Rehabilitation clinics need a powered exoskeleton for the right hand of a patient who can't move it after a stroke. It opens and closes the fingers and thumb while the patient practises with real objects, so the palm and finger pads must stay bare enough to feel them. A therapist must be able to set the thumb for a tip pinch or for a bottle. We sell to clinics from a catalogue, so one size M must suit many patients, go on a limp hand without threading the fingers in, and have soft parts that can be changed.

It takes its orders and 12 V, at up to 1.5 A, from our control box, over a four-core lead. It is used indoors and wiped clean. It must end every movement safely if software or a wire fails, and will be assessed to IEC 60601-1 and IEC 80601-2-78.

We are a small device firm with a general machine shop. Regional suppliers offer casting, moulding, sheet metal, printing, springs, textiles, electronics and finishing.

| Item | Target or limit |
|---|---|
| Volume | 150 a year |
| Mass on the hand | 850 g at most |
| Length, without plug | 300 mm at most |
| Force | 5 N at each fingertip, 10 N at the thumb's pad |
| Bend, each finger | knuckle 45°, middle joint 50°, end joint 20° |
| Bend, thumb | 30° at each of two joints |
| Closing time, unloaded | 5 s at most |
| Knuckle to middle joint, then to end joint | 44 and 23 mm; little finger 34 and 16 mm; thumb 32 mm to its end joint |
| Joint widths to admit | 20 and 17 mm; little finger 17.5 and 15 mm; thumb 22 mm |
| Palm | 84 × 35 mm |
| Making cost | €2,200 each; tooling €10,000 in all |

The designer's answer:

## What a limp or stiff hand asks for

The drive must push and pull, because a stiff hand has to be opened as well as closed. Fourteen joints move: three in each finger and two in the thumb. The worst case is a digit that resists while its motor keeps driving, so motor force is limited electrically and every closing stroke ends on a solid stop.

## Where the motors go

| Layout | At the brief's limits | Result |
|---|---|---|
| One motor per joint | 14 × 34 g = 476 g, against 167 g for five; the whole passes 1 kg | too heavy |
| Motors behind the wrist, with cables | about 200 mm of hand + 82 mm actuator + 42 mm board = 324 mm | too long |
| Air bellows on the fingers | the control box gives only 12 V, so a pump must ride along; bellows open a stiff hand poorly | rejected |
| Five screw actuators on the backs of hand and thumb, one linkage each | 262 mm long | chosen |

The finger actuators fan out at 17.5, 0, -8 and -28°, which brings their rear eyes within about 40 mm at the wrist. The index and little linkages then step sideways by 9.1 and 23 mm to lie over their fingers.

## Bending about a knuckle that can't be reached

A hinge beside the knuckle would need metal between neighbouring fingers. A curved track about the knuckle, at 29 mm radius, needs 27 mm of travel for 53°, plus a carriage that dirt can jam. A four-bar needs only pins: base, lever, beam and a short guide link. Its turning centre strays by up to 4 mm, which the cloth cuffs must take up.

The beam carries the first cradle. On a finger, an upper link from the lever drives a hub pin, held to the beam by a rocker. From the hub a coupler bends the middle joint and arched rails bend the end joint. The thumb needs only a stay from its lever to the tip cradle.

The cradles nest, each 1.5 mm a side narrower than the one behind. That leaves 22.2 and 19.2 mm clear at the two joints, 19.6 and 16.6 mm on the little finger, and 24.2 mm on the thumb.

## Rod force and what carries it

The bought actuator has a 12 V motor, a 210:1 gearbox, a lead screw and a position strip. It is rated at 36 N and 4.5 mm/s.

- **Lever torque:** on the index, middle and ring fingers, the rod's arm about the lever pivot is 5.5 mm when straight, 11.9 mm at most and 7.0 mm when closed. At 36 N that is 0.20, 0.43 and 0.25 N m.
- **Fingertip:** 5 N is estimated to ask 19 to 32 N of the rod, but 48 N when the finger is quite straight.
- **Thumb:** 10 N is estimated to ask 28 to 35 N, and 47 N at the ends of the stroke.
- **Limit:** each bridge stops at 0.178 A of the 0.25 A stall current, so 80 × 0.178 / 0.25 = 57 N. At 0.15 A a finger's rod would get 48 N, all that a straight finger asks, with no reserve.
- **Bearings:** the rod eye turns on bronze sleeves, at 57 N / (4.2 × 6 mm) = 2.3 MPa. The links turn on 3 mm stainless pins, the beam's tail on 2.5 mm dowel pins.
- **Structure:** the cranked little-finger beam may see about 196 MPa with the first phalanx held, an estimate still to be tested. Beams, upper links and finger levers are therefore 7075. Over very many cycles it bears only about 160 MPa, so that beam's fatigue life has to be worked out.

An acetal block on the upper link lands on the actuator's tube when the finger is straight. When it is closed, the lever lands on a lug of the base. The controller stops 0.3 mm earlier.

## A thumb set by hand

A pinch and a bottle need different thumb positions. A sixth motor would add mass for a setting changed between exercises, so the thumb swings on a carrier under a bracket and locks at 0, 17 or 25°: parked, pinch and grasp. One finger on a lever lifts the spring plunger by 2.4 mm.

If the first phalanx is blocked, the drive may ask 6.3 N m of the lock. At 28.5 mm radius that is 220 N, or 46 MPa of shear in the plunger's 2.46 mm tail.

A Hall sensor reports the notch, since thumb and index can collide. Parked, the index does not close. At the grasp notch it stops at 17.5 of its 20 mm unless the thumb is straight.

## Materials and processes at 150 a year

Three injection moulds would break the tooling limit, so the shells are printed. The index, middle and ring fingers share all pieces that we make except the index's beam and upper link, which makes longer milling batches.

| Pieces | Material | Process and what it asks |
|---|---|---|
| Hand plate | 5052, 2 mm | laser and bend; 4 mm bend radius |
| Thumb bracket, carrier | 304, 2 mm | laser and bend; 2 mm bend radius |
| Bases, cradles, couplers, thumb lever and stay, little finger's rail frame, lock block | 6061 | milled; inside corners to suit 3 or 4 mm cutters, but a 2.5 mm slot in the lock block |
| Finger levers, upper links, all beams | 7075 | milled |
| Rockers, guide links, rails, lock grip | 6061 | flat laser blanks, holes drilled, reamed or tapped |
| Stop blocks | acetal | laser, drilled |
| Lock blades | 304, 1 mm | laser, drilled |
| Pins, joint bushes, plunger | 303 | turned |
| Sleeves, thumb pivot | phosphor bronze | turned |
| Housing, cover, pod | PA12 | printed and painted; 2.0 to 3.5 mm main walls |
| Cuffs, straps; cushions, pads | fabric; foam | cut; straps sewn, cushions glued to their cuffs, pads taped |
| Light guide; lock spring; board | acrylic; 304 wire; FR4 | laser; wound; four layers |

Aluminium is anodised and the 304 sheet is passivated.

## Holding the hand

Each of the 14 cuffs opens under the digit, so a limp finger is laid in rather than threaded. Cable ties hold the cuffs to the cradles and are cut to change them. A 225 mm palm strap goes 149 mm round the palm and laps 76 mm back on itself.

Sewn round a bar of the plate, the palm strap could not be changed. Its end is therefore hemmed round a 2.5 mm pin, which can't follow it through the 2.2 mm slot, and the strap is drawn out from the outside. The pin is slid into the hem from the side, and a stitch at each end keeps it there. The loop of its ring is held in the bracket in the same way, and comes out once the ring is bent open with pliers.

## Wires and faults

No wire runs along a finger. Each actuator has one five-core lead to a board behind the actuators. Finger leads have a spare turn for service, and the thumb's lead has a loop for its swing, with a tied collar at each end against snags. All position inputs are pulled down, so a broken signal wire reads 0 V and that drive stops. A latching button cuts the motor supply.

## Building and service

1. Screw the actuator into its base, then pin on the lever.
2. Build beam, guide link, cradles and rocker aside; hang them on lever and base.
3. Add upper link, coupler, rails and cuffs.
4. Screw the four fingers to the plate from below, with the bracket under the index.
5. Hang the thumb and fit its lock.
6. Fit the wrist strap, then the housing with its board. Plug in the five actuator leads from above and snap on the cover. The palm strap comes last.

For service, the cover is prised off at its seam and the actuators' plugs lift out through the window.

## Check against the brief

| Target | Verdict |
|---|---|
| 150 a year | not shown: no hard tooling is needed, but 40 milled pieces a hand make 6,000 a year, and their machine hours have to be added up |
| 850 g | 745 g estimated; to be weighed |
| 300 mm | met: 262 mm over the stop button and front cable tie |
| 5 N fingertip | to be tested; a straight finger asks 48 N of the 57 N limit. Where 5 N asks only 19 N of the rod, that limit can press a blocked fingertip with about 5 × 57 / 19 = 15 N; whether a patient's finger bears this is to be tested too. A blocked first phalanx is pressed harder; that force must be worked out before release |
| 10 N thumb | to be tested; stroke ends exceed the 36 N rating but not the 57 N limit, as a straight finger does; how long the actuators may do so is to be asked of their maker |
| Finger bend | 53, 58 and 33° by layout; little finger 55, 55 and 27°. Missed by the index with the thumb parked; full index bend needs the grasp notch and a straight thumb. Question to the buyer: is that enough? |
| Thumb bend | met by layout: 38 and 44° |
| 5 s | met: 19.7 mm / 4.5 mm/s = 4.4 s |
| Segment lengths, joint widths, palm | met for the brief's hand: 44 and 22.7 mm, little finger 34 and 15.8 mm, thumb 32 mm; inside 1 mm cuffs 20.2 and 17.2 mm, little finger 17.6 mm, thumb 22.2 mm; palm strap 149 of 225 mm. Which other finger lengths this one size suits is still to be found on patients' hands. Just ahead of the little finger's end joint, 1 mm cloth would leave 14.6 mm between the cuff's sides, so that cuff is of 0.8 mm cloth. It leaves 16.6 - 2 × 0.8 = 15.0 mm, with nothing to spare; whether its thinner pile still holds the strap is to be tested |
| 12 V, 1.5 A | met: motors 5 × 0.18 = 0.90 A at their limits, logic 0.06 A |
| Soft parts changeable | met for the cuffs, with new cable ties, for the palm strap and the loop of its ring, which come out of their slots, and for the wrist strap, with the housing off. To be tested for the pads: glue would fix them for good, so removable double-sided tape holds them, and it must stand damp wiping |
| Limp hand; bare palm and pads | the cuffs open fully; feel is to be tested, since a 15 mm strap crosses the palm and cuffs cover part of each finger |
| Thumb for pinch or bottle | the bottle has its notch, at 25°, but which diameters the hand spans there has yet to be laid out; missed for the pinch, at 17°, where a smooth object may slip; the grip itself is to be tested |
| Wiping | to be tested; nothing is sealed, so no spraying. Fabric and foam soak up soil: they need a wipeable face, or a fresh set for each patient |
| Safe end after a fault | missed: current limits and closing stops need no software, but only software keeps index and thumb apart. A circuit without software must read the notch and both positions and cut both motors before they collide; its switching points have to be worked out, and all of it tested |
| Safety standards | not met while the safe end is missed; then to be tested, with the heat of stalled motors |
| Cost and tooling | not costed, so quotes must come before release; printed shells, catalogue actuators and shared finger pieces serve it |

Two points stay open, besides those in the table. There is no force sensor, so contact force is limited through the motor current but not measured. There is no brake: an unpowered screw holds about 45 N and then gives way. After a stop or power cut a closed hand thus stays closed until its straps are undone or someone forces it open; the risk analysis must settle whether that is safe or the drives need a quick release. At the pinch, each pad pushes about 43° off the line between them, so a smooth object may slip: holding it takes a friction coefficient of tan 43° = 0.93. The thumb's seat on its carrier must be laid out anew so that the pads face each other, and the bottle grasp checked with it.

## Index and thumb can still collide

The model that follows has neither the motor cut-out nor the thumb's new seat yet. Both hold up its release, and so do the buyer's answer on the index's bend and the open points above.

design.py (build123d, millimetres) builds the pieces and their assembly, and ends with product, the parts list, where each made piece names the folder of its shop programs. Part 1 of 3:

FILE: design.py
"""Powered five-finger hand exoskeleton for a right hand, size M."""

import functools
import math
from collections import defaultdict
from typing import NamedTuple

from build123d import *


# Hand frame: x to the fingertips, y to the thumb, z out of the back of the hand.
POSE = Pos(0, 0, 69.15) * Rot(0, -11, 0) * Rot(90, 0, 0)

# ---------------------------------------------------------------- pivots and link widths
# The stainless pins run greased in the anodised bores. Every screw in metal has threadlocker, which no join names
PIN = 3.0  # reamed H7
PIN_PLAY, EDGE, TAPER = 0.04, 0.15, 0.5  # a pin's end leads in by EDGE over TAPER
JOURNAL, JOURNAL_PRESS, JOURNAL_RUN, JOURNAL_EYE = 2.5, 2.48, 2.53, 2.4  # solid pins ISO 2338 m6, in reamed holes
DOWEL = 2.02
DOWEL_PRESS, DOWEL_RUN = 2.0, 2.05  # reamed, drilled
M2, M25, M3 = 2.0, 2.5, 3.0
M2_CLEAR, M25_CLEAR, M3_CLEAR = 2.2, 2.8, 3.1
M25_WIDE = 3.2  # where a printed piece is screwed to a folded one
M2_SUNK_HEAD, M25_CAP_HEAD = 4.4, 4.5
EYE = 2.7  # radius of a link's eye
SMALL_EYE = 2.1  # round a spring pin
CORNER, BLEND = 1.6, 2.1  # inside corners that a 3 mm and a 4 mm cutter leave
TONGUE, SLOT = 4.0, 4.2
BEAM_W, UPPER_W = 7.0, 8.0
FORK_IN, FORK_OUT = 7.2, 11.0
RAIL_GAP, RAIL_T, RAIL_W, FRAME_PLAY = 13.0, 2.0, 5.2, 0.05
RAIL_RISE, RAIL_KNEES, RAIL_SPACER = 12.5, (17.0, 49.5), 42.5
FRAME_RISE, FRAME_KNEES, FRAME_BAR = 8.5, (12.0, 38.5), (33.0, 38.5)  # the little finger's rails
GUIDE_W, SLOT_ROOM, TAIL_ROOM = 2.2, 1.7, 3.9  # guide link; room round an eye in a slot, and round the beam's tail in the lever
CRANK_LEAN, ROCKER_SLOT = 2.0, 9.3  # a beam's cross piece, and its fork behind the rocker
HUB_ROOM, CRANK_FLAT = 10.5, -4.0  # the little finger's cross piece: its step under the hub, and its flat over the base's head
UPPER_TOP, UPPER_UNDER = 3.0, -1.5
HEEL = (-7.8, -4.2, -7.3)  # rear face, front face, foot
STOP_T, STOP_TOP, STOP_SCREWS = 3.0, 3.4, (0.6, -4.6)
NOSE, HEAD, LEVER_BOSS, ROD_BOSS = 2.7, 2.8, 3.3, 4.0
LEVER_BRIDGE, WAIST = 2.1, (5.4, 2.5, 3.0)  # the waist clears the rod's shoulder: from its eye, half width, radius
CAP_NOTCH = ((-0.1, 4.9), (-0.7, 0.0), 2.0)  # in a finger's lever, round the corner of the actuator's tube: two centres, radius

# ---------------------------------------------------------------- actuators and their bases
TUBE, TUBE_END, CAP_T = 12.0, 7.5, 1.2
CASE = (5.0, 42.0, 14.6, 10.5)  # rear, front, width, height of the motor's hump
ROD, EYE_W, EYE_HOLE = 8.0, 6.0, 4.25
SLEEVE, SLEEVE_L, SLEEVE_FLANGE, SLEEVE_LEAD = 4.2, 3.05, (6.4, 0.5), 0.3  # two fit each eye of an L12 actuator
GEARING, RATED, STALLED, STALL_AMPS, SPEED = 210, 36, 80, 0.25, 4.5  # of that actuator; N, and mm/s at the rated force
BRIDGE_LIMIT = 360  # kilohms that set each bridge's current, 64 kV / R: 0.18 A for 57 N
BASE_TOP, BASE_FOOT = -8.0, -12.0
BASE_SCREWS = (-8.0, -26.0, -52.0)
TAIL_SCREW = 12  # ends flush in the thicker cheek of a base's clevis, 2 from the next actuator

# ---------------------------------------------------------------- cradles and cuffs
CRADLE_WALL, CRADLE_STEP, CRADLE_STRAIGHT, LOBE = 1.4, 1.5, 4.0, 3.5
FIRST_LOBE, BRIDGE_FRONT, TIP_BRIDGE = 3.9, -5.3, (2.5, 10.5)
EAR_OUT, EAR_IN = 6.3, 4.4
JOINT_BORE, JOINT_BUSH_BORE, JOINT_BUSH_L, JOINT_SINK = 4.5, 2.05, CRADLE_STEP, 3.9  # the cradle's bore is reamed H7
RIB_FRONT, THUMB_BRIDGE, THUMB_FLARE, BRIDGE_T, TIP_SINK = -7.6, (5.5, 14.3), 2.0, 1.8, 0.3
CLOTH, THIN_CLOTH, WEBBING, STRAP_W = 1.0, 0.8, 1.2, 10.0  # the thin one leaves 15.0 between the sides of the little finger's third cuff
TAB, TAB_BEND = (7.0, 6.0, 1.4), 2.2  # the pull tab on a strap's end; a short strap bends sharply under it
TIE_W, TIE_T, TIE_HEAD, TIE_Y, TIE_HOLE = 1.8, 0.8, 3.0, 5.7, 2.4  # cable ties
CUFF_STRAIGHT, CUFF_OPENING, CUFF_GAP = -5.0, -4.5, 0.6  # the cuffs keep the shape of a finger
CUFF_TOP, CUFF_FOLD, TIP_CUFF, NARROW_STRAP = -2.0, -10.0, -1.5, 7.0  # the first cuff's front, on its back and where the finger folds; the third's rear
CUSHION, CUSHION_WRAP = 2.0, 60.0  # firm foam, and how far it goes round a cuff's shoulders


class Size(NamedTuple):
    """A set of cradles: half width of the first, heights of the three roofs inside, and the dowels that hold the beam."""

    half: float
    roofs: tuple
    dowels: tuple
    bridge_end: float
    cuff_start: float
    strap: float


# Clear widths at the middle and end joints: 22.2 and 19.2, little finger 19.6 and 16.6, thumb 24.2.
LARGE = Size(14.0, (10.8, 9.3, 8.3), (-12.0, RIB_FRONT), 13.0, -30.0, STRAP_W)
SMALL = Size(12.7, (8.8, 7.8, 7.2), (-11.4, RIB_FRONT), 9.0, -23.0, NARROW_STRAP)
WIDE = LARGE._replace(half=15.0, cuff_start=-21.0)


class Digit(NamedTuple):
    """Pivots of one linkage, as (forward, up) from the front end of its actuator's tube, the thumb's from a point behind and below it.

    Base, lever, beam and guide link make a four-bar that turns the first cradle about the wearer's knuckle, to under 4 mm."""

    tail: tuple  # the actuator's rear eye
    rod: tuple
    nose: tuple  # the lever on the base
    knuckle: tuple  # the beam on the lever
    guide_foot: tuple  # the guide link on the base
    guide_head: tuple  # and on the beam
    belly: tuple  # corners of the beam's tail, from the lever to its fork
    back: tuple
    top: tuple  # the upper link or the stay on the lever
    ears: tuple  # the coupler or the stay on the second cradle
    pip: tuple
    slope: float  # of the first phalanx
    tip_slope: float  # of the last
    stroke: float  # to where the lever lands on the base's head; the controller stays 0.3 short
    size: Size
    knee: tuple = ()  # where the lever's neck meets its cheeks
    hub: tuple = ()  # the upper link's front
    foot: tuple = ()  # the rocker on the beam
    dip: tuple = ()
    tip: tuple = ()  # the rails on the third cradle
    offset: float = 0  # of the finger from its actuator
    crank: tuple = ()  # rear and front of the beam's cross piece there, from the guide link's pin
    slot: float = 7.5  # how far that link's slot in the beam reaches forward


# The wearer's knuckle lies on the first cradle's axis, 44 behind the middle joint (little finger 34, thumb 32).
# Knuckle, middle joint and end joint bend 53, 58 and 33 degrees, the little finger's 55, 55 and 27, the thumb's two 38 and 44.
LONG = Digit(tail=(-74.5, 0), rod=(7.5, 0), nose=(18, -5.5), knuckle=(3.9, 5.5), guide_foot=(25.7, -8.9), guide_head=(17.4, 2.8),
             belly=((12.5, 0.6, 3), (21.5, -1.8, 5), (29.5, -6.3, 5), (40, -10)), back=((11.5, 9, 5), (25, 2.2, 5), (30, -1.5, 6), (45, -6)),
             top=(-6.4, 19.9), knee=(-0.3, 10.8), hub=(31.8, 1.7), foot=(40.4, -7.9), ears=(60.7, -0.1),
             pip=(62.9, -18.3), dip=(85.5, -16.6), tip=(90.3, -3.4), slope=10, tip_slope=5, stroke=20, size=LARGE)
INDEX = LONG._replace(offset=-(FORK_IN + FORK_OUT) / 2, crank=(-7.5, 11.0))
LITTLE = Digit(tail=(-74.5, 0), rod=(7.5, 0), nose=(16.5, -5.2), knuckle=(3.9, 5.5), guide_foot=(23.5, -10.3), guide_head=(19, 0),
               belly=((12, 0.4, 3), (27, -6.3)), back=((12, 8.5, 4), (24.5, 1.5, 4), (33, -5.5)),
               top=(1.8, 21.9), knee=(2.8, 12), hub=(22.1, 4), foot=(27.4, -6.7), ears=(46.2, -1), pip=(48.5, -17.3), dip=(64.2, -19.1),
               tip=(67.4, -6), offset=23, crank=(-7.5, 8.0), slot=6.0, slope=8, tip_slope=-5, stroke=16.6, size=SMALL)
THUMB = Digit(tail=(-59.2, 2.9), rod=(12.8, 2.9), nose=(19.6, -4.7), knuckle=(14.1, 9.9), guide_foot=(24, -11.3), guide_head=(24.7, 2.9),
              belly=((17, 3, 3), (23.5, -0.5, 3), (27.5, -5.5, 4), (29, -10.5)), back=((19.5, 11, 3), (21.5, 6.8, 4), (27, 5.2, 3), (35.5, -10)),
              top=(20.8, 17.7), ears=(40.3, -11), pip=(42.8, -24.9), slope=4, tip_slope=14, stroke=14.3, size=WIDE)
FINGER_PAD, THUMB_PAD = 13.0, 19.0  # from the last joint to the bare pulp, ahead of the cuff

# ---------------------------------------------------------------- hand plate, thumb mount
SHEET, BEND_R = 2.0, 4.0


class Fold(NamedTuple):
    """A bend through a point of the flat; what lies to the left of its heading goes down by the angle."""

    x: float
    y: float
    heading: float
    angle: float
    radius: float = BEND_R
    reach: float = 300  # where the flange ends, along the heading


INDEX_FOLD = Fold(0, 26, 5, 11)
LITTLE_FOLD = Fold(0, -28, 169, 4)
SKIRT_FOLD = Fold(-24, -62, 159, 70, reach=70.5)
BRACKET_FOLD = Fold(0, 0, 0, 51, 2.0)
CARRIER_FOLD = Fold(0, 0, 0, 66, 2.0)
SKIRT_SLOT = (-44.0, 10.5, 22.0, 2.2)  # along the skirt, down it, length, width; the bracket's slot is as wide
THUMB_PIVOT = (-60.0, 7.0)  # beside the root of the wearer's thumb, so that the pod's tail stays off the wrist
LOCK_RADIUS, LOCK_KEY, LOCK_KEY_ARC, THUMB_SWING = 43.0, 4.0, 1.5, 25.0
BRACKET_RIVETS = ((-37.2, 10.5), (-37.8, 4.2), (-5.5, 3.8))
RIVET, RIVET_HOLE = 2.02, 1.97  # over the knurl, and reamed
# The thumb's mount locks in three notches, and a Hall sensor tells the controller which; with no signal, index and thumb stand still.
# Parked, the thumb is in the index's way, and the index does not close. At the pinch the two close until their pads meet, tip to tip.
# At the grasp the thumb closes fully, and the index stops at INDEX_BESIDE_THUMB unless the thumb is straight.
NOTCHES, INDEX_BESIDE_THUMB = {"parked": 0.0, "pinch": 17.0, "grasp": THUMB_SWING}, 17.5
PLACED = {"thumb placement": NOTCHES["grasp"]}
SENSOR, SENSOR_RADIUS, SENSOR_ANGLE, MAGNET = (6.0, 4.5, 2.0), 14.0, 20.0, 3.0  # at the grasp the magnet is under the sensor, at the pinch 2 short
RING_SLOT = (-9.0, 13.2, 100.0)  # middle and heading
SLIDE_GAP, CUT_PLAY = 0.05, 0.4  # between bracket and carrier; in a laser-cut hole or slot
BUSH_L, BUSH_FLANGE = SHEET + 0.25, (6.2, 0.8)  # the thumb's pivot
LOCK_GAP, KEY_DEPTH = 0.1, SHEET + SLIDE_GAP  # the block's key stands on the carrier, so that the bracket slides free between them
LOCK_TOE, LOCK_TOP, LOCK_TOWER, LOCK_BLOCK = 4.0, 10.0, 14.0, (4.5, 10.3)
TOP_SCREW, TOP_SCREW_DEPTH, SIDE_SCREW = 4.4, 4.4, (-19.9, 3.3)  # the block's second and third screws
LOCK_PIVOT, LOCK_LEVER, LOCK_ANGLE, LOCK_SWING = (-26.5, 5.0), 37.0, 109.0, 27.0
LOCK_R, LOCK_HEEL, BLADE_T, GRIP_L, GRIP_T = 4.0, 3.1, 1.0, 21.0, 6.0
LEVER_BORE, PIN_SLOT, GRIP_DOWEL = 4.3, 2.5, LOCK_LEVER - 15
# The plunger's body stands in a notch of the bracket, and its tail in the carrier. Lifted, its tail runs in the slot between the notches
# At the current limit the thumb's pad asks 1.7 N m of it, and a blocked first phalanx 6.3: 220 N, or 46 MPa of shear in the tail.
PLUNGER_RADIUS, PLUNGER_BORE, PLUNGER, PLUNGER_TAIL, PLUNGER_TOP = 28.5, 4.0, 3.94, (2.46, 3.0), 5.8
NOTCH, NOTCH_SLOT, PLUNGER_LEAD, SPRING_ROOF = 4.2, 2.9, 0.3, 12.6
SPRING_WIRE, SPRING_D, SPRING_COILS, SPRING_FREE = 0.4, 3.6, 6, 9.0  # 2.5 N in a notch, 5.3 N lifted
PALM_STRAP_W, LOOP_L, RING_WIRE = 15.0, 8.4, 1.6
WRIST_X, TAB_X, WRIST_SCREWS = (-146.0, -101.0), (-125.0, -101.0), ((-134.0, 6.5), (-113.0, 6.5))
FOAM, WRIST_HOLE = 3.0, 3.0
# At both ends of the thumb's lead a cable tie squeezes the rubber's inner collar onto it, so that a snag does not reach plug or motor
GROMMET_HOLE, THUMB_LEAD, LEAD_SQUEEZE, COLLAR = (-93.5, 35.5), 2.5, 0.2, (6.4, 2.6)
PLATE_SCALLOPS = (((-82.0, 56.0), 15.0), ((-55.0, 49.8), 2.2))  # for the pod's tail at the grasp, and for the sensor's lead

# ---------------------------------------------------------------- housing, cover, pod, board
WALL, HOUSING_WALL, COVER_T, DECK = 2.0, 2.4, 3.5, 5.5
RIDGE = (24.5, 6.3, 39.0, 12.0)  # y at the cover's middle, heading, fall of the facet, radius
COVER_PLAN = ((-50, -25.5, 6), (38, -38.5, 20), (56, 0, 70), (63.5, 34, 12), (46, 49, 12), (-50.5, 32.5, 6), (-52, 18, 30))
# depth under the cover's top, rear x, front x at thumb side, middle and little side, little side y at rear and front, thumb side y at rear and front
HOUSING_ROWS = ((1.2, -50, 58.5, 48.5, 36, -23.5, -36.5, 16.5, 30),
                (3, -54, 59.5, 52, 40, -29.5, -43, 19.5, 32.8),
                (6, -57, 60.3, 55, 43, -34.8, -48, 23.6, 36.5),
                (10, -58.8, 60.5, 57, 45.5, -38.3, -51.5, 28, 41.5),
                (15, -59.8, 60, 58.3, 47, -39.8, -53.7, 31, 47.8),
                (20, -60.2, 59.5, 58.5, 47.3, -40, -54.3, 31.5, 53),
                (25, -60.6, 59, 58, 47, -39.8, -54.2, 30, 56.5),
                (30, -61, 58.5, 57.5, 46.5, -39.6, -54, 28, 56),
                (37, -61.4, 58, 57, 46, -39.3, -53.7, 25.5, 51),
                (46, -62, 57, 56, 45, -39, -53.3, 23.5, 43))
HOUSING_CORNERS = (8, 24, 60, 10, 8)
SEAM, SEAM_FROM, SEAM_LINE = 0.6, 32.0, [(-89.5, -30), (-89.5, -6, 6), (-95.5, 0, 6), (-170, -2.5)]
PRINT_PLAY = 0.4
PANEL_X, PANEL_T, PANEL_HOLE = -158.5, 2.5, 12.0 + PRINT_PLAY
SOCKET_L, SWITCH_L, PLUG_L = 12.0, 13.0, 32.0
PLUG_GROOVES = ((11, 6), (12.8, 6), (21.5, 3.6), (24, 3.3), (26.5, 3), (29, 2.7))  # between the ribs of its grip and its bend guard: place, radius
SOCKET_AT, BUTTON_AT, BUTTON_TRAVEL = (21.0, -2.5), (-6.0, -2.5), 1.5
INSERT_D, INSERT_L = 3.5, 4.0  # heat-set inserts M2.5
BOARD, BOARD_Z, BOARD_T = (-143.0, -101.0, -25.0, 31.0), 2.0, 1.6
BOARD_SCREWS = ((-138.0, -9.0), (-138.0, 22.0), (-113.0, -12.0), (-113.0, 25.0))
WINDOW = (-109.0, -75.0, -19.0, 29.0)  # under the cover, over the five actuators' plugs
# The cover snaps on with 25 N and is prised off at its seam; a hook bends 0.6, which strains it 2 %
HOOKS = ((-45.5, -14.0, 180), (-45.5, 6.0, 180), (32.0, -28.0, 0), (48.0, 12.0, 0))  # on the cover's top: x, y, the way the barb points
HOOK_T, HOOK_W, HOOK_CATCH, BARB, HOOK_PLAY = 1.2, 6.0, 8.6, 0.8, 0.2
LEAD_X, LEAD_Y = -105.5, {"little": -15.0, "ring": -5.0, "middle": 5.0, "index": 15.0, "thumb": 25.0}
SUPPLY_PLUG, STOP_PLUG, SENSOR_PLUG = (-128.0, 12.0), (-128.0, -2.0), (-127.0, 27.0)
SH, PH = (1.0, 4.3, 2.9), (2.0, 7.6, 5.5)  # JST side-entry headers: pitch, depth, height
PLUG_NOSE, LEAD_Z = 1.8, 7.5
LIGHTS_AT, LIGHTS_HEADING, LIGHT_PITCH, LIGHT_GUIDE = (-121.3, -22.2), -8.4, 4.2, (21.0, 2.0)
LENS_R, LENS_Z, LENS_SLOPE = 1.8, 16.0, 5.0
POD_REAR, POD_FRONT, POD_WALL = -69.5, 10.5, 2.2
# x, half width, height of the crease, height of the crown
POD_ROWS = ((POD_REAR, 12.5, 10.5, 21.5), (POD_FRONT + 2, 14.5, 34.0, 47.5))
POD_SCREWS = ((-34.0, 9.5), (-6.0, 10.8), (-6.0, -10.8))
POD_CHINE, POD_RISE = ((-66.0, 7.6), (-42.0, 13.2)), 58.0  # beyond this line the pod's floor rises off the wrist
CARRIER_TAIL, POD_LEDGE = -63.0, (-36.0, -7.0)  # where the carrier ends; behind and beside this corner the pod has a floor of its own
POD_CABLE_Z, RELIEF_L, RELIEF_HOLE = 12.5, 14.0, 7.0  # the hole lets the actuator's plug through
# A turn of spare lead for each finger lets its plug be pulled and lifted out of the window: frame and radius
LEAD_COILS = {"little": (Pos(-93.5, -7, 9.5) * Rot(90, 0, 0), 4.5), **{name: (Pos(-93, LEAD_Y[name], -1), 6) for name in ("ring", "middle", "index")}}
THUMB_LOOP = (((-131, 46, -45), (-0.1, -0.6, 0.8)), ((-112, 40, -33), (1, -0.2, 0.15)))  # slack for the thumb's swing: place, direction
SENSOR_LEAD = (((-55, 48.8, -18.3), (-0.6, -0.2, 0.8)), ((-66, 45.5, -11), (-1, -0.15, 0.3)),
               ((-100, 42, -3), (-1, -0.1, 0.1)), ((-120, 38, 0.5), (-1, -0.2, 0)))
COLLAR_END = -WALL - 1 - COLLAR[1]


# ================================================================ plane geometry
def polar(length, angle, about=(0, 0)):
    return about[0] + length * math.cos(math.radians(angle)), about[1] + length * math.sin(math.radians(angle))


def heading(a, b):
    return math.degrees(math.atan2(b[1] - a[1], b[0] - a[0]))


def seen(point, origin, angle):
    """The point in a link's own coordinates."""
    return polar(math.dist(origin, point), heading(origin, point) - angle)


def placed(point, origin, angle):
    return polar(math.hypot(*point), heading((0, 0), point) + angle, origin)


def disc(at, radius):
    return Face(Wire.make_circle(radius, Plane((at[0], at[1], 0))))


def outline(*corners):
    """A polygon; a corner (x, y, r) is rounded."""
    runs = []
    for k, corner in enumerate(corners):
        here = Vector(*corner[:2])
        if len(corner) == 2:
            runs.append([here])
            continue
        back, on = ((Vector(*c[:2]) - here).normalized() for c in (corners[k - 1], corners[(k + 1) % len(corners)]))
        half, radius = math.acos(back.dot(on)) / 2, corner[2]
        reach = radius / math.tan(half)
        runs.append([here + back * reach, here + (back + on).normalized() * (radius / math.sin(half) - radius), here + on * reach])
    edges = []
    for run, after in zip(runs, runs[1:] + runs[:1]):
        if len(run) == 3:
            edges.append(Edge.make_three_point_arc(*run))
        if (after[0] - run[-1]).length > 1e-6:
            edges.append(Edge.make_line(run[-1], after[0]))
    face = Face(Wire(edges))
    return face if face.normal_at().Z > 0 else -face


def box2(x0, x1, y0, y1, radius=0):
    return outline(*((x, y, radius) if radius else (x, y) for x, y in ((x0, y0), (x1, y0), (x1, y1), (x0, y1))))


def belt(*circles):
    """The outline that a belt takes round circles ((x, y), r)."""
    here, angle, edges = max(circles, key=lambda c: c[0][0] + c[1]), 0.0, []
    spans = []
    while angle < 360:
        ways = [((heading(here[0], c[0]) - math.degrees(math.acos((here[1] - c[1]) / math.dist(here[0], c[0]))) - angle + 1e-7) % 360,
                 c) for c in circles if c is not here]
        turn, after = min(ways, key=lambda way: way[0])
        spans.append([here, angle, angle + turn - 1e-7])
        here, angle = after, angle + turn - 1e-7
    spans[0][1] = spans.pop()[1] - 360
    for ((at, r), start, end), ((next_at, next_r), *_) in zip(spans, spans[1:] + spans[:1]):
        edges.append(Edge.make_three_point_arc(*(polar(r, a, at) for a in (start, (start + end) / 2, end))))
        edges.append(Edge.make_line(polar(r, end, at), polar(next_r, end, next_at)))
    return Face(Wire(edges))


def blend(*faces, radius=CORNER):
    """Outlines merged, with the notches between them rounded."""
    face = faces[0].fuse(*faces[1:]).clean().faces()[0]
    ends = [(edge.position_at(t), edge.tangent_at(t)) for edge in face.edges() for t in (0, 1)]
    meeting = lambda v: [way for at, way in ends if (at - Vector(v)).length < 1e-4]
    notches = [v for v in face.vertices() if abs(meeting(v)[0].dot(meeting(v)[1])) < 0.999]
    return face.fillet_2d(radius, notches) if notches else face


def symmetric(*corners):
    """The corners on one side of a section, followed by their mirror images."""
    return [*corners, *((-c[0], *c[1:]) for c in corners[::-1])]


def flanks(*corners):
    """The corners on the left of a plan, followed by those on its right."""
    return [*corners, *((c[0], -c[1], *c[2:]) for c in corners[::-1])]


def horn(start, at, radius, end):
    """Corners that run anticlockwise from one point, round an eye, to another."""
    out, home = (heading(p, at) + side * math.degrees(math.asin(radius / math.dist(p, at))) for p, side in ((start, -1), (end, 1)))
    turn = (home + 180 - out) % 360
    tips = [(*polar(radius / math.cos(math.radians(turn / 4)), out - 90 + turn * share, at), radius) for share in (0.25, 0.75)]
    return [(*start, BLEND), *tips, (*end, BLEND)]


def beside(line, by, closed=False):
    """The corners of a rounded line, moved to its left."""
    out = []
    for k, corner in enumerate(line):
        before = heading(line[k - 1], corner) if k or closed else None
        after = heading(corner, line[(k + 1) % len(line)]) if k < len(line) - 1 or closed else before
        before = after if before is None else before
        turn = (after - before + 180) % 360 - 180
        at = polar(by / math.cos(math.radians(turn / 2)), before + turn / 2 + 90, corner)
        out.append((*at, corner[2] - by * math.copysign(1, turn)) if len(corner) == 3 else at)
    return out


def band(line, width):
    """A strip of that width along a rounded line."""
    return outline(*beside(line, -width / 2), *beside(line, width / 2)[::-1])


def arc_slot(about, radius, start, end, width):
    rim = lambda r: [polar(r, a, about) for a in (start, (start + end) / 2, end)]
    outer, inner = rim(radius + width / 2), rim(radius - width / 2)
    caps = [polar(width / 2, a + way, polar(radius, a, about)) for a, way in ((start, -90), (end, 90))]
    arcs = (outer, (outer[2], caps[1], inner[2]), inner[::-1], (inner[0], caps[0], outer[0]))
    return Face(Wire([Edge.make_three_point_arc(*arc) for arc in arcs]))


# ================================================================ features
def across(face, y0, y1, mode=Mode.ADD):
    """A side view (x, z), extruded from y0 to y1."""
    return extrude(Plane.XZ.offset(-y1) * face, y1 - y0, dir=(0, -1, 0), mode=mode)


def upward(face, z0, z1, mode=Mode.ADD, on=Plane.XY):
    """A plan (x, y), extruded from z0 to z1."""
    return extrude(on.offset(z0) * face, z1 - z0, dir=on.z_dir, mode=mode)


def forward(face, x0, x1, mode=Mode.ADD):
    """A section (y, z), extruded from x0 to x1."""
    return extrude(Plane.YZ.offset(x0) * face, x1 - x0, dir=(1, 0, 0), mode=mode)


def cross_holes(diameter, *points):
    for point in points:
        across(disc(point, diameter / 2), -50, 50, Mode.SUBTRACT)


def turned(*profile, mode=Mode.ADD):
    """A half section (r, z), revolved about z."""
    return revolve(Plane.XZ * outline(*profile), Axis.Z, mode=mode)


def fold_frame(fold):
    return Pos(fold.x, fold.y, 0) * Rot(0, 0, fold.heading)


def facet(*folds):
    """Where a part of a sheet's top face goes, that lies beyond these folds."""
    place = Location()
    for fold in folds:
        place = place * fold_frame(fold) * Rot(-fold.angle, 0, 0) * fold_frame(fold).inverse()
    return place


def setback(fold, thickness):
    return (fold.radius + thickness) * math.tan(math.radians(fold.angle / 2))


def panels(face, folds, thickness):
    """A sheet cut at its folds, a tree of (fold, folds beyond it): the flat part, and (fold, from x, to x, panels) for each flange."""
    flanges = []
    for fold, further in folds:
        gap, frame = setback(fold, thickness), fold_frame(fold)
        beyond = (face & frame * box2(-300, fold.reach, gap, 300)).faces()[0]
        span = (frame.inverse() * (face & frame * box2(-300, fold.reach, -gap, gap)).faces()[0]).bounding_box()
        face = (face - frame * box2(-300, fold.reach, -gap, 300)).faces()[0]
        flanges.append((fold, span.min.X, span.max.X, panels(beyond, further, thickness)))
    return face, flanges


def bent(sheet, thickness, place=Location()):
    """Adds the flats and bends of a sheet whose top face lies in z = 0."""
    face, flanges = sheet
    upward(face, -thickness, 0, on=Plane(place))
    for fold, x0, x1, flange in flanges:
        frame, gap = place * fold_frame(fold), setback(fold, thickness)
        axis = Axis((0, -gap, -thickness - fold.radius), (-1, 0, 0)).located(frame)
        revolve(frame * (Plane.XZ.offset(gap) * box2(x0, x1, -thickness, 0)), axis, fold.angle)
        bent(flange, thickness, place * facet(fold))


# ================================================================ where the modules sit
PLATE_AT = Pos(0, 0, BASE_FOOT)
FINGERS = {"index": (INDEX, (INDEX_FOLD,), (-12.5, 45.5), 17.5), "middle": (LONG, (), (0, 11), 0),
           "ring": (LONG, (), (-7, -14.5), -8), "little": (LITTLE, (LITTLE_FOLD,), (-29, -50.5), -28)}
FINGER_AT = {name: PLATE_AT * facet(*folds) * Pos(*at, -BASE_FOOT) * Rot(0, 0, fan) for name, (_, folds, at, fan) in FINGERS.items()}
BRACKET_LINE = ((0, 54.5), 9)
BRACKET_AT = PLATE_AT * facet(INDEX_FOLD) * Pos(*BRACKET_LINE[0], -SHEET) * Rot(0, 0, BRACKET_LINE[1])
LOCK_AT = BRACKET_AT * facet(BRACKET_FOLD)
CARRIER_LINE = ((-37.5, 17.6), 7)
CARRIER_AT = LOCK_AT * Pos(*CARRIER_LINE[0], -SHEET - SLIDE_GAP) * Rot(0, 0, CARRIER_LINE[1])
THUMB_ON_CARRIER = ((13.6, 25.8), 15)  # place and heading, which brings the thumb's pad to the index's
THUMB_AT = CARRIER_AT * facet(CARRIER_FOLD) * Pos(*THUMB_ON_CARRIER[0], -BASE_FOOT) * Rot(0, 0, THUMB_ON_CARRIER[1])
ROOF_AT = Pos(-100, 10, 19.6) * Rot(0, -4.9, 0) * Rot(-2.3, 0, 0)
SKIRT_AT = PLATE_AT * facet(LITTLE_FOLD, SKIRT_FOLD) * fold_frame(SKIRT_FOLD)
HOUSING_SCREWS = (((LITTLE_FOLD,), (-152, -23)), ((LITTLE_FOLD,), (-96, -32)), ((INDEX_FOLD,), (-152, 28)), ((INDEX_FOLD,), (-103, 37)))
LIGHTS = Pos(*LIGHTS_AT, 0) * Rot(0, 0, LIGHTS_HEADING)
GROMMET_AT = PLATE_AT * facet(INDEX_FOLD) * Pos(*GROMMET_HOLE, -SHEET) * Rot(180, 0, 0)
LOCK_KEY_AT, TOP_SCREW_AT = (polar(LOCK_RADIUS - back, 0, THUMB_PIVOT) for back in (0, TOP_SCREW))
PLUNGER_AT = polar(PLUNGER_RADIUS, LOCK_KEY_ARC / 2, THUMB_PIVOT)
PLUNGER_ARM = LOCK_PIVOT[0] - PLUNGER_AT[0]
PLUNGER_LIFT = 2 * PLUNGER_ARM * math.tan(math.radians(LOCK_SWING / 2))
CROSS_PIN = (PLUNGER_AT[0], LOCK_PIVOT[1] - PLUNGER_LIFT / 2)
MAGNET_AT = polar(SENSOR_RADIUS, SENSOR_ANGLE - THUMB_SWING, THUMB_PIVOT)
SENSOR_AT = LOCK_AT * Pos(*polar(SENSOR_RADIUS, SENSOR_ANGLE, THUMB_PIVOT), 0) * Rot(0, 0, -90)


def base_screws(digit):
    return [x for x in BASE_SCREWS if x > digit.tail[0] + 10]


def rib_dowels(size):
    """The two dowels between beam and first cradle, in the cradle's coordinates."""
    return [(x, size.roofs[0] + 4.5) for x in size.dowels]


def beam_slope(digit):
    return heading(digit.knuckle, placed(rib_dowels(digit.size)[1], digit.pip, digit.slope))


def lever_turn(digit):
    """How far the whole stroke swings the lever."""
    ground, crank, shut = (math.dist(*ends) for ends in ((digit.tail, digit.nose), (digit.rod, digit.nose), (digit.tail, digit.rod)))
    start, end = (math.acos((ground**2 + crank**2 - length**2) / (2 * ground * crank)) for length in (shut, shut + digit.stroke))
    return math.degrees(end - start)


def on_lever(digit, point):
    """The lever's x runs from its top pivot to the base's nose."""
    return seen(point, digit.top, heading(digit.top, digit.nose))


def second_slope(digit):
    return heading(digit.pip, digit.dip) if digit.dip else digit.tip_slope


# ================================================================ linkage
def head_stop(digit):
    """Centre of the lug on the base's head that the lever's cheeks land on at the end of the stroke."""
    turn, slope = lever_turn(digit), heading(digit.top, digit.nose)
    head = on_lever(digit, polar(math.dist(digit.nose, digit.guide_foot), heading(digit.nose, digit.guide_foot) + turn, digit.nose))
    gap, landing, _ = lever_side(digit).distance_to_with_closest_points((*head, 0))
    return polar(round(gap - 0.03, 2) - SMALL_EYE, heading(head, tuple(landing)) + slope - turn, digit.guide_foot)


def head_slot_start(digit):
    """The thumb's guide link stands so near the lever that its slot forks the nose."""
    return digit.nose[0] + (NOSE - 0.7 if digit.dip else -NOSE)


def make_base(digit=LONG):
    """Carries the actuator's rear eye, the lever on its nose, and the guide link in its head."""
    tail, nose, head, half = digit.tail, digit.nose, digit.guide_foot, FORK_OUT / 2
    rear, front, lug = tail[0] - ROD_BOSS, tail[0] + ROD_BOSS, head_stop(digit)
    with BuildPart() as part:
        across(box2(rear, 4, BASE_FOOT, BASE_TOP), -half, half)
        across(outline((rear, BASE_FOOT), (front, BASE_FOOT), (front, tail[1] + ROD_BOSS, ROD_BOSS), (rear, tail[1] + ROD_BOSS, ROD_BOSS)),
               half - TAIL_SCREW, half)
        upward(outline((front, half - TAIL_SCREW), (front + 6, -half), (front, -half)), BASE_FOOT, BASE_TOP)
        across(belt(((3, (BASE_TOP + BASE_FOOT) / 2), (BASE_TOP - BASE_FOOT) / 2), (nose, NOSE), (head, HEAD - 0.1)), -BEAM_W / 2, BEAM_W / 2)
        across(belt((head, HEAD), (lug, SMALL_EYE)), -half, half)
        for side in (1, -1):
            upward(outline((-1, side * half), (4, side * BEAM_W / 2), (4, side * half)), BASE_FOOT, 0, Mode.SUBTRACT)
        upward(box2(rear - 1, front + 1, -FORK_IN / 2, FORK_IN / 2), BASE_TOP, 12, Mode.SUBTRACT)
        upward(box2(head_slot_start(digit), head[0] + 10, -SLOT / 2, SLOT / 2, CORNER), BASE_FOOT - 4, 0, Mode.SUBTRACT)
        across(disc(tail, M3_CLEAR / 2), 0, half, Mode.SUBTRACT)
        across(disc(tail, M3 / 2), half - TAIL_SCREW, 0, Mode.SUBTRACT)
        cross_holes(PIN, nose, head)
        for x in base_screws(digit):
            upward(disc((x, 0), M25 / 2), BASE_FOOT, BASE_TOP, Mode.SUBTRACT)
    return part.part


def make_little_base():
    return make_base(LITTLE)


def make_thumb_base():
    return make_base(THUMB)


def lever_side(digit):
    rod, nose, knuckle = (on_lever(digit, p) for p in (digit.rod, digit.nose, digit.knuckle))
    bosses = ((knuckle, EYE), (rod, ROD_BOSS), (nose, LEVER_BOSS))
    if digit.knee:
        knee = on_lever(digit, digit.knee)
        side = blend(belt(((0, 0), EYE - 0.1), (knee, EYE - 0.4)), belt((knee, EYE - 0.3), *bosses))
        side -= belt(*((on_lever(digit, at), CAP_NOTCH[2]) for at in CAP_NOTCH[:2]))
    else:
        side = belt(((0.5 - SLOT_ROOM - LEVER_BRIDGE, 0), LEVER_BOSS), ((0, 0), LEVER_BOSS + 0.1), *bosses)
    along, half, radius = WAIST
    return (side - disc(placed((along, -half - radius), rod, heading(rod, nose)), radius)).faces()[0]


def make_lever(digit=LONG):
    """Two cheeks on the nose, the rod and the beam's tail, and a neck up to the upper link."""
    rod, nose, knuckle = (on_lever(digit, p) for p in (digit.rod, digit.nose, digit.knuckle))
    half, slot_start = FORK_OUT / 2, knuckle[0] - JOURNAL_EYE - TAIL_ROOM
    shoulder = slot_start - LEVER_BRIDGE
    with BuildPart() as part:
        across(lever_side(digit), -half, half)
        upward(box2(slot_start, nose[0] + 10, -FORK_IN / 2, FORK_IN / 2, CORNER), -15, 6, Mode.SUBTRACT)
        for side in (1, -1):
            upward(outline((-4, side * TONGUE / 2), (shoulder, side * TONGUE / 2, CORNER), (shoulder, side * half), (-4, side * half)),
                   -15, 6, Mode.SUBTRACT)
        cross_holes(PIN, (0, 0), nose)
        cross_holes(JOURNAL_RUN, knuckle)
        cross_holes(M3_CLEAR, rod)
    return part.part


def make_little_lever():
    return make_lever(LITTLE)


def make_thumb_lever():
    """Two cheeks on the nose, the rod, the beam's tail and the stay, joined over the top."""
    rod, nose, knuckle = (on_lever(THUMB, p) for p in (THUMB.rod, THUMB.nose, THUMB.knuckle))
    with BuildPart() as part:
        across(lever_side(THUMB), -FORK_OUT / 2, FORK_OUT / 2)
        upward(box2(-EYE - SLOT_ROOM, nose[0] + 10, -FORK_IN / 2, FORK_IN / 2, BLEND), -15, 15, Mode.SUBTRACT)
        cross_holes(PIN, (0, 0), nose)
        cross_holes(JOURNAL_RUN, knuckle)
        cross_holes(M3_CLEAR, rod)
    return part.part


def upper_plan(digit, length):
    """Plan of an upper link, and its slots (from, to, y)."""
    half, y, end = UPPER_W / 2, digit.offset, length + EYE + 1
    if not y:
        return box2(HEEL[0], end, -half, half), ((HEEL[1], 18, 0), (20, 33.3, 0), (35.8, end + 4, 0))
    if y < 0:
        return (outline((HEEL[0], half), (HEEL[0], -half), (14.5, -half, 2.1), (14.5, y - half, 4),
                        (end, y - half), (end, y + half), (24, y + half, 2.1), (24, half, 4)),
                ((HEEL[1], 22.2, 0), (17.5, 33.8, y), (35.8, end + 4, y)))
    return (outline((HEEL[0], half), (HEEL[0], -half), (10, -half, 2.5), (10, y - half, 2.1), (end, y - half), (end, y + half),
                    (3.5, y + half, 4), (3.5, half, 1.6)),
            ((HEEL[1], 7.7, 0), (7.5, 17.5, y), (19.5, end + 4, y)))


def make_upper_link(digit=LONG):
    """Slotted link from the lever's top to the hub, with a heel for the stop block."""
    length = math.dist(digit.top, digit.hub)
    plan, slots = upper_plan(digit, length)
    side = outline((HEEL[0], UPPER_TOP), (HEEL[0], HEEL[2]), (HEEL[1], HEEL[2]), (HEEL[1], -EYE, CORNER), (2, -EYE, 4), (5.5, UPPER_UNDER, 4),
                   (length - 5.5, UPPER_UNDER, 4), (length - 2, -EYE, 3), (length + EYE, -EYE, EYE), (length + EYE, UPPER_TOP, EYE))
    with BuildPart() as part:
        upward(plan, HEEL[2], UPPER_TOP)
        across(side, -40, 40, Mode.INTERSECT)
        for x0, x1, y in slots:
            upward(box2(x0, x1, y - SLOT / 2, y + SLOT / 2, CORNER if x0 < 0 or x1 - x0 < 11.5 else 2.05), HEEL[2], UPPER_TOP, Mode.SUBTRACT)
        cross_holes(PIN, (0, 0), (length, 0))
        for z in STOP_SCREWS:
            forward(disc((0, z), M2 / 2), HEEL[0], HEEL[1] + 1, Mode.SUBTRACT)
    return part.part


def make_index_link():
    return make_upper_link(INDEX)


def make_little_link():
    return make_upper_link(LITTLE)


def make_stop_block(digit=LONG):
    """Lands on the actuator's tube when the finger is straight. z is square to the upper link's heel."""
    slope = math.radians(-heading(digit.top, digit.hub))
    reach = (digit.top[1] - HEEL[0] * math.sin(slope) - TUBE / 2 - 0.05) / math.cos(slope)
    half, sink = UPPER_W / 2, (M2_SUNK_HEAD - M2_CLEAR) / 2
    with BuildPart() as part:
        upward(outline((-half, STOP_TOP, 1.2), (-half, 1.5 - reach), (1.5 - half, -reach),
                       (half - 1.5, -reach), (half, 1.5 - reach), (half, STOP_TOP, 1.2)), 0, STOP_T)
        with Locations(*((0, y, STOP_T) for y in STOP_SCREWS)):
            CounterSinkHole(M2_CLEAR / 2, M2_CLEAR / 2 + sink, STOP_T, 90)
    return part.part


def make_little_stop_block():
    return make_stop_block(LITTLE)


def make_guide_link(digit=LONG):
    """Stands in the base's head and carries the beam's tail"""
    end = (math.dist(digit.guide_foot, digit.guide_head), 0)
    with BuildPart() as part:
        upward(blend(disc((0, 0), EYE), box2(0, end[0], -GUIDE_W / 2, GUIDE_W / 2), disc(end, JOURNAL_EYE), radius=BLEND), -TONGUE / 2, TONGUE / 2)
        for at, diameter in (((0, 0), PIN), (end, JOURNAL_PRESS)):
            with Locations(at):
                Hole(diameter / 2)
    return part.part


def make_little_guide_link():
    return make_guide_link(LITTLE)


def make_thumb_guide_link():
    return make_guide_link(THUMB)


def make_beam(digit=LONG):
    """Runs over the first phalanx, as a long fork for the rocker and the first cradle's rib. Its tail reaches back over the rod
    to the lever and the guide link. Where the finger lies beside its actuator, a cross piece closes that link's slot at both ends"""
    own = lambda point: (*seen(point[:2], digit.knuckle, beam_slope(digit)), *point[2:])
    dowels, head = [own(placed(p, digit.pip, digit.slope)) for p in rib_dowels(digit.size)], own(digit.guide_head)
    foot, half, y = [own(digit.foot)] if digit.foot else [], BEAM_W / 2, digit.offset
    belly, back = [own(p) for p in digit.belly], [own(p) for p in digit.back]
    tail = outline(*horn(back[0][:2], (0, 0), JOURNAL_EYE, belly[0][:2])[1:3], *belly, *back[::-1])
    side = blend(tail, belt(*((p, EYE) for p in foot), *((p, 2.3) for p in dowels)), radius=BLEND) - disc(own(digit.rod), ROD_BOSS + 0.2)
    if digit.size is LARGE:  # room for the back of the cradle's bridge
        under = arch(LARGE, 0)[3] + 0.15 - BLEND
        side -= belt(*((own(placed((x + 0.3, under), digit.pip, digit.slope)), BLEND) for x in bridge(digit, 0)))
    slot_start, end = head[0] - JOURNAL_EYE - SLOT_ROOM, dowels[1][0] + 10
    slots = [(slot_start, head[0] + digit.slot, 0), (foot[0][0] - ROCKER_SLOT, end, y)] if foot else [(slot_start, end, 0)]
    with BuildPart() as part:
        across(side, min(y, 0) - half, max(y, 0) + half)
        if y:
            near, (rear, front) = math.copysign(half, y), (head[0] + x for x in digit.crank)
            upward(outline((-5, near), (-5, -near), (front, -near, 4), (front - CRANK_LEAN, y - near, BLEND), (end, y - near), (end, y + near),
                           (rear, y + near, 3), (rear, near, BLEND)), -20, 20, Mode.INTERSECT)
            lever = belt((own(digit.knee), EYE), (own(digit.nose), LEVER_BOSS + 0.2), (own(digit.rod), ROD_BOSS + 2))
            across(lever, *sorted((near, y + near)), Mode.SUBTRACT)
        if digit.size is SMALL:  # room for the hub, and a way for its inner screw
            across(disc(own(polar(0.8, 60, digit.hub)), EYE + 0.4), -half, y, Mode.SUBTRACT)
            across(belt((own(digit.hub), EYE + 0.4), (own(digit.top), EYE + 0.3)), y - HUB_ROOM, y + half, Mode.SUBTRACT)
            upward(box2(head[0], end, -half, y - half), -20, CRANK_FLAT, Mode.SUBTRACT)
        for x0, x1, middle in slots:
            upward(box2(x0, x1, middle - SLOT / 2, middle + SLOT / 2, 2.05), -20, 20, Mode.SUBTRACT)
        cross_holes(JOURNAL_PRESS, (0, 0))
        across(disc(head, JOURNAL_RUN / 2), -half - 2, half + 2, Mode.SUBTRACT)
        for at in foot:
            across(disc(at, PIN / 2), y - half - 1, y + half + 1, Mode.SUBTRACT)
        cross_holes(DOWEL_PRESS, *dowels)
    return part.part


def make_index_beam():
    return make_beam(INDEX)


def make_little_beam():
    return make_beam(LITTLE)


def make_thumb_beam():
    return make_beam(THUMB)


def make_rocker(digit=LONG):
    end = (math.dist(digit.foot, digit.hub), 0)
    with BuildPart() as part:
        upward(blend(disc((0, 0), EYE), box2(0, end[0], -1.7, 1.7), disc(end, EYE), radius=2.1), -TONGUE / 2, TONGUE / 2)
        with Locations((0, 0), end):
            Hole(PIN / 2)
    return part.part


def make_little_rocker():
    return make_rocker(LITTLE)


def make_coupler(digit=LONG):
    """A fork on the hub pin whose stem pushes the second cradle's ears."""
    length, out, inside, stem = math.dist(digit.hub, digit.ears), RAIL_GAP / 2 - 0.1, UPPER_W / 2 + 0.1, TONGUE / 2
    with BuildPart() as part:
        across(blend(disc((0, 0), EYE), box2(0, length, -1.6, 2), disc((length, 0), EYE), radius=2.1), -out, out)
        upward(outline(*flanks((-4, out), (6, out, 3), (10.5, stem, 3), (length + 4, stem))), -4, 4, Mode.INTERSECT)
        upward(box2(-8, EYE + 1.8, -inside, inside, CORNER), -4, 4, Mode.SUBTRACT)
        cross_holes(PIN, (0, 0), (length, 0))
    return part.part


def make_little_coupler():
    return make_coupler(LITTLE)


def make_rail():
    """Arches from the hub over the middle joint to the third cradle."""
    end = (math.dist(LONG.hub, LONG.tip), 0)
    line = [(0, 0), (RAIL_KNEES[0], RAIL_RISE, 14), (RAIL_KNEES[1], RAIL_RISE, 8), end]
    with BuildPart() as part:
        for face in (band(line, RAIL_W), disc((0, 0), RAIL_W / 2), disc(end, RAIL_W / 2)):
            upward(face, 0, RAIL_T)
        with Locations((0, 0, RAIL_T), (RAIL_SPACER, RAIL_RISE, RAIL_T), (*end, RAIL_T)):
            Hole(M2_CLEAR / 2)
    return part.part


def make_rail_frame():
    """The little finger's two rails in one piece, with a cross bar and a tongue to the third cradle."""
    length, out, inside, tongue = math.dist(LITTLE.hub, LITTLE.tip), RAIL_GAP / 2 + RAIL_T, RAIL_GAP / 2 + FRAME_PLAY, EAR_IN - 0.1
    line = [(0, 0), *((x, FRAME_RISE, 5) for x in FRAME_KNEES), (length, 0)]
    side = blend(band(line, 3.4), disc((0, 0), RAIL_W / 2), disc((length, 0), JOURNAL_EYE), radius=2.1)
    with BuildPart() as part:
        across(side, -out, out)
        upward(outline(*flanks((-4, out), (FRAME_BAR[1], out, 2), (FRAME_BAR[1], tongue, BLEND), (length + 4, tongue))), -4, 12, Mode.INTERSECT)
        upward(box2(-10, FRAME_BAR[0], -inside, inside, 4), -4, 12, Mode.SUBTRACT)
        cross_holes(M2_CLEAR, (0, 0))
        cross_holes(PIN, (length, 0))
    return part.part


def make_thumb_stay():
    """Thin strut from the top of the thumb's lever to the ear of its tip's cradle, which it bends."""
    length, half = math.dist(THUMB.top, THUMB.ears), BEAM_W / 2
    with BuildPart() as part:
        across(blend(disc((0, 0), EYE), box2(0, length, -1, 1), disc((length, 0), EYE), radius=BLEND), -half, half)
        upward(outline(*flanks((-4, half), (3, half, 4), (7, TONGUE / 2, 4), (length - 11.5, TONGUE / 2, 4),
                               (length - 7.5, half, 4), (length + 4, half))), -4, 4, Mode.INTERSECT)
        upward(box2(length - EYE - SLOT_ROOM, length + 8, -SLOT / 2, SLOT / 2, 2.05), -4, 4, Mode.SUBTRACT)
        cross_holes(PIN, (0, 0), (length, 0))
    return part.part

# ================================================================ cradles
def arch(size, k):
    """Half width outside and inside, and the heights of roof and back, of the cradle k (0, 1, 2)."""
    half, roof = size.half - k * CRADLE_STEP, size.roofs[k]
    return half, half - CRADLE_WALL, roof, roof + BRIDGE_T


def bridge(digit, k):
    """Rear and front of the bridge over the phalanx k."""
    if k == 0:
        return LARGE.dowels[0] - SMALL_EYE, BRIDGE_FRONT
    return TIP_BRIDGE if k == 2 else (LOBE + 0.5, digit.size.bridge_end) if digit.dip else THUMB_BRIDGE


def arch_section(size, k, *flank):
    """A cradle seen from the fingertip; the flank runs from its side wall up and in toward the middle."""
    half, inside, roof, _ = arch(size, k)
    return outline(*symmetric((inside, roof, roof - CRADLE_STRAIGHT), (inside, -5), (half, -5), *flank))


def make_first_cradle(size=LARGE):
    """Saddle on the first phalanx, its origin in the middle joint."""
    half, _, roof, back = arch(size, 0)
    dowels = rib_dowels(size)
    rear, front, crest = dowels[0][0] - SMALL_EYE, BRIDGE_FRONT, dowels[0][1] + SMALL_EYE
    with BuildPart() as part:
        forward(arch_section(size, 0, (half, back, roof - 2.7), (TONGUE / 2, back), (TONGUE / 2, crest + 1)), rear - 1, LOBE + 1)
        across(outline((rear, crest, SMALL_EYE), (rear, 2, 2), (-1.5, -FIRST_LOBE, 4),
                       (FIRST_LOBE, -FIRST_LOBE, FIRST_LOBE), (FIRST_LOBE, FIRST_LOBE, FIRST_LOBE),
                       (front, FIRST_LOBE, 2.6), (front, crest, SMALL_EYE)), -half, half, Mode.INTERSECT)
        cross_holes(JOINT_BORE, (0, 0))
        cross_holes(DOWEL_PRESS, *dowels)
    return part.part


def make_small_first_cradle():
    return make_first_cradle(SMALL)


def make_thumb_first_cradle():
    return make_first_cradle(WIDE)


def make_second_cradle(digit=LONG):
    """Saddle on the middle phalanx, with ears for the coupler and arms to the end joint."""
    half, _, roof, back = arch(digit.size, 1)
    ears, rear, front = seen(digit.ears, digit.pip, second_slope(digit)), *bridge(digit, 1)
    length, top = math.dist(digit.pip, digit.dip), ears[1] + EYE + 1
    arms = ((length + LOBE, -LOBE, LOBE), (length + LOBE, LOBE, LOBE), (front, LOBE, BLEND))
    section = arch_section(digit.size, 1, (half, roof - 0.2, roof - 3.5), (UPPER_W / 2, back + 0.5, BLEND),
                           (UPPER_W / 2, top), (SLOT / 2, top), (SLOT / 2, back - 0.2, SLOT / 2 - 0.05))
    with BuildPart() as part:
        forward(section, -LOBE - 2, length + LOBE + 1)
        across(outline((-LOBE, LOBE, LOBE), (-LOBE, -LOBE, LOBE), *arms, *horn((front, back), ears, EYE, (rear, back + 1)), (rear, LOBE, 2.6)),
               -half, half, Mode.INTERSECT)
        cross_holes(M2, (0, 0))
        cross_holes(PIN, ears)
        cross_holes(JOINT_BORE, (length, 0))
    return part.part


def make_small_second_cradle():
    return make_second_cradle(LITTLE)


def make_thumb_cradle():
    """Saddle on the thumb's end phalanx, with an ear for the stay."""
    half, _, roof, back = arch(WIDE, 1)
    ear, rear, front = seen(THUMB.ears, THUMB.pip, THUMB.tip_slope), THUMB_BRIDGE[0] + THUMB_FLARE, THUMB_BRIDGE[1]
    with BuildPart() as part:
        forward(arch_section(WIDE, 1, (half, back, roof - 2.7), (TONGUE / 2, back), (TONGUE / 2, ear[1] + EYE + 1)), -LOBE - 1, front + 2)
        across(outline((-LOBE, LOBE, LOBE), (-LOBE, -LOBE, LOBE), (3, -LOBE, 5), (front, 5, 4),
                       *horn((front, back + 1), ear, EYE, (rear, back + 0.3)), (rear, LOBE + 0.5, BLEND)), -half, half, Mode.INTERSECT)
        cross_holes(M2, (0, 0))
        cross_holes(PIN, ear)
    return part.part


def make_third_cradle(digit=LONG):
    """Saddle on the end phalanx, with two ears on the rails' front pin."""
    half, _, roof, back = arch(digit.size, 2)
    tip, (rear, front) = seen(digit.tip, digit.dip, digit.tip_slope), TIP_BRIDGE
    top = tip[1] + EYE + 1
    section = arch_section(digit.size, 2, (half, roof - 1.5, 4), (EAR_OUT, back - 0.2, BLEND),
                           (EAR_OUT, top), (EAR_IN, top), (EAR_IN, back - TIP_SINK, BLEND))
    with BuildPart() as part:
        forward(section, -LOBE - 1, front + 2)
        across(outline((-LOBE, LOBE, LOBE), (-LOBE, -LOBE, LOBE), (5, -LOBE, 5), (front, 1.5, 4),
                       *horn((front, back), tip, EYE, (rear, back)), (rear, LOBE, BLEND)), -half, half, Mode.INTERSECT)
        cross_holes(M2, (0, 0))
        cross_holes(PIN, tip)
    return part.part


def make_small_third_cradle():
    return make_third_cradle(LITTLE)


# ================================================================ cuffs and straps
def cuff_cloth(size, k):
    return THIN_CLOTH if size is SMALL and k == 2 else CLOTH


def cuff_corners(size, k, out):
    """Corners of the line that lies `out` outside the cuff k, anticlockwise from the upper right."""
    _, half, roof, _ = arch(size, k)
    top, low = roof - CRADLE_STRAIGHT, half - 5.5
    y, z0, z1 = half + out, CUFF_STRAIGHT - low - out, roof + out
    return [(y, z1, top + out), (-y, z1, top + out), (-y, z0, low + out), (y, z0, low + out)]


def cuff_span(digit, k):
    """Rear and front of a cuff on the back of the finger."""
    if k == 0:
        return digit.size.cuff_start, CUFF_TOP
    if k == 2 or not digit.dip:
        return TIP_CUFF if k == 2 else 0.5, bridge(digit, k)[1]
    return 0.5, round(math.dist(digit.pip, digit.dip) - LOBE - 0.9, 1)


def strap_span(digit, k):
    (rear, front), width = cuff_span(digit, k), NARROW_STRAP if k == 2 else digit.size.strap
    return (front - width, front) if k else (rear + 0.5, rear + 0.5 + width)


def cuff_side(digit, k):
    """Side view of a cuff: cut back round the next cradle's pivots, and on the palm side where the finger folds."""
    (rear, front), top, low = cuff_span(digit, k), CRADLE_STRAIGHT - 0.2, CUFF_STRAIGHT + 0.2
    if k == 0:
        return outline((rear, -20), (CUFF_FOLD, -20), (CUFF_FOLD, low), (-LOBE - 0.9, top), (front, top), (front, 20), (rear, 20))
    fold = strap_span(digit, k)[0]
    return outline((rear, 20), (rear, top), (fold, low), (fold, -20), (front, -20), (front, 20))


def tie_sides(digit, k):
    """A cable tie lies on each side of a rib, or one between two ears."""
    return (0,) if k and digit.dip else (TIE_Y, -TIE_Y)


def tie_holes(digit, k):
    (rear, front), end = bridge(digit, k), cuff_span(digit, k)[1]
    return [(x, y) for x in (rear - TIE_T / 2, front + TIE_T / 2) for y in tie_sides(digit, k) if x < end]


def cuff_line(size, k):
    """From the opening under the finger, up the thumb's side, over the back and down to the opening again."""
    corners = cuff_corners(size, k, -cuff_cloth(size, k) / 2)
    start, end = ((CUFF_OPENING + side * CUFF_GAP / 2, corners[3][1]) for side in (1, -1))
    return [start, corners[3], *corners[:3], end]


def make_cuff(digit=LONG, k=0):
    """Wrap of loop-faced cloth for one phalanx. With its strap undone it hangs open, and the finger is laid in or lifted out."""
    with BuildPart() as part:
        forward(band(cuff_line(digit.size, k), cuff_cloth(digit.size, k)), -35, 30)
        across(cuff_side(digit, k), -15, 15, Mode.INTERSECT)
        for at in tie_holes(digit, k):
            upward(disc(at, TIE_HOLE / 2), CRADLE_STRAIGHT, 15, Mode.SUBTRACT)
    return part.part


def cushion_line(size, k):
    y, z, radius = cuff_corners(size, k, -cuff_cloth(size, k) - CUSHION / 2)[0]
    radius = max(radius, 1.5 * CUSHION)
    reach = radius * math.tan(math.radians(CUSHION_WRAP / 2))
    shoulder = (y - radius + reach, z, radius)
    return symmetric(polar(reach + 0.2, -CUSHION_WRAP, shoulder), shoulder)


def cushion_slots(digit, k):
    """(from, to, y) for each tie; a slot that would leave a thin web runs out at the front."""
    (rear, front), end = bridge(digit, k), cuff_span(digit, k)[1]
    return [(rear - TIE_T - 0.3, front + TIE_T + 0.3 if end - front > 3 else end + 1, y) for y in tie_sides(digit, k)]


def make_cushion(digit=LONG, k=0):
    """Spreads a cradle's push over the back of the phalanx; the cable ties lie in its slots, 1.2 off the skin"""
    with BuildPart() as part:
        forward(band(cushion_line(digit.size, k), CUSHION), *cuff_span(digit, k))
        for x0, x1, y in cushion_slots(digit, k):
            upward(box2(x0, x1, y - TIE_HOLE / 2, y + TIE_HOLE / 2), 0, 15, Mode.SUBTRACT)
    return part.part


def strap_line(digit, k):
    """Under the finger; on a finger's first phalanx it reaches higher, behind the cradle."""
    _, _, left, right = cuff_corners(digit.size, k, WEBBING / 2)
    top = CRADLE_STRAIGHT - 0.2 if k == 0 and digit.dip else -LOBE - 0.1
    return [(left[0], top), left, (*right[:2], right[2] if top > 0 or k == 2 else TAB_BEND), (right[0], top)]


def make_strap(digit=LONG, k=0):
    """Hook tape, sewn to the cuff's short flap; it draws the cuff tight across its opening, and grips the long flap's pile over 17 to 30."""
    with BuildPart() as part:
        forward(band(strap_line(digit, k), WEBBING), *strap_span(digit, k))
    return part.part


WRIST_LINE = [(-3.5, -56), (25, -56, 17), (26.5, -21.5, 11), (11, -14.6, 8), (1.5, -14.6, 8), (-28, -21.5, 10), (-28, -56, 17), (-4.5, -56)]
WRIST_TAIL_LINE = [(8, -56 - WEBBING), (-28 - WEBBING, -56 - WEBBING, 17 + WEBBING), (-28 - WEBBING, -29, 5), (-43, -17, 10), (-43, 22)]
WRIST_PAD_LINE = beside([polar(9, heading(*WRIST_LINE[3:1:-1]), WRIST_LINE[3]), *WRIST_LINE[3:5],
                         polar(20, heading(*WRIST_LINE[4:6]), WRIST_LINE[4])], (WEBBING + FOAM) / 2)
WRIST_PAD_X, PAD_HOLE = (WRIST_X[0] + 2, WRIST_X[1] - 2), 6.4
# The palm strap and the loop of its ring go through slots. The pin in their hems is thicker than a slot is wide.
HEM, HEM_FOOT, RING_AT = JOURNAL / 2 + 0.05, (-0.5, 1.35), (LOOP_L - RING_WIRE / 2 - 0.05, 0)
LOOP_LINE = [HEM_FOOT, (HEM_FOOT[0], -1.65, 1.65), (RING_AT[0], -1.65)]
# The palm strap is 225 long. A palm 84 by 35 takes 149 of it, and 76 come back from the ring: that lap holds 85 N, and four stalled fingers ask 65.
PALM_KNEE, PALM_HEADING, PALM_TURN, PALM_HANG = (26, -2.15 - WEBBING / 2), -72, 1.9, 104
PALM_LINE = [HEM_FOOT, (HEM_FOOT[0], PALM_KNEE[1], 2), (*PALM_KNEE, 14), *((*placed((PALM_HANG, y), PALM_KNEE, PALM_HEADING), PALM_TURN) for y in (0, 2 * PALM_TURN)),
             placed((12, 2 * PALM_TURN), PALM_KNEE, PALM_HEADING)]
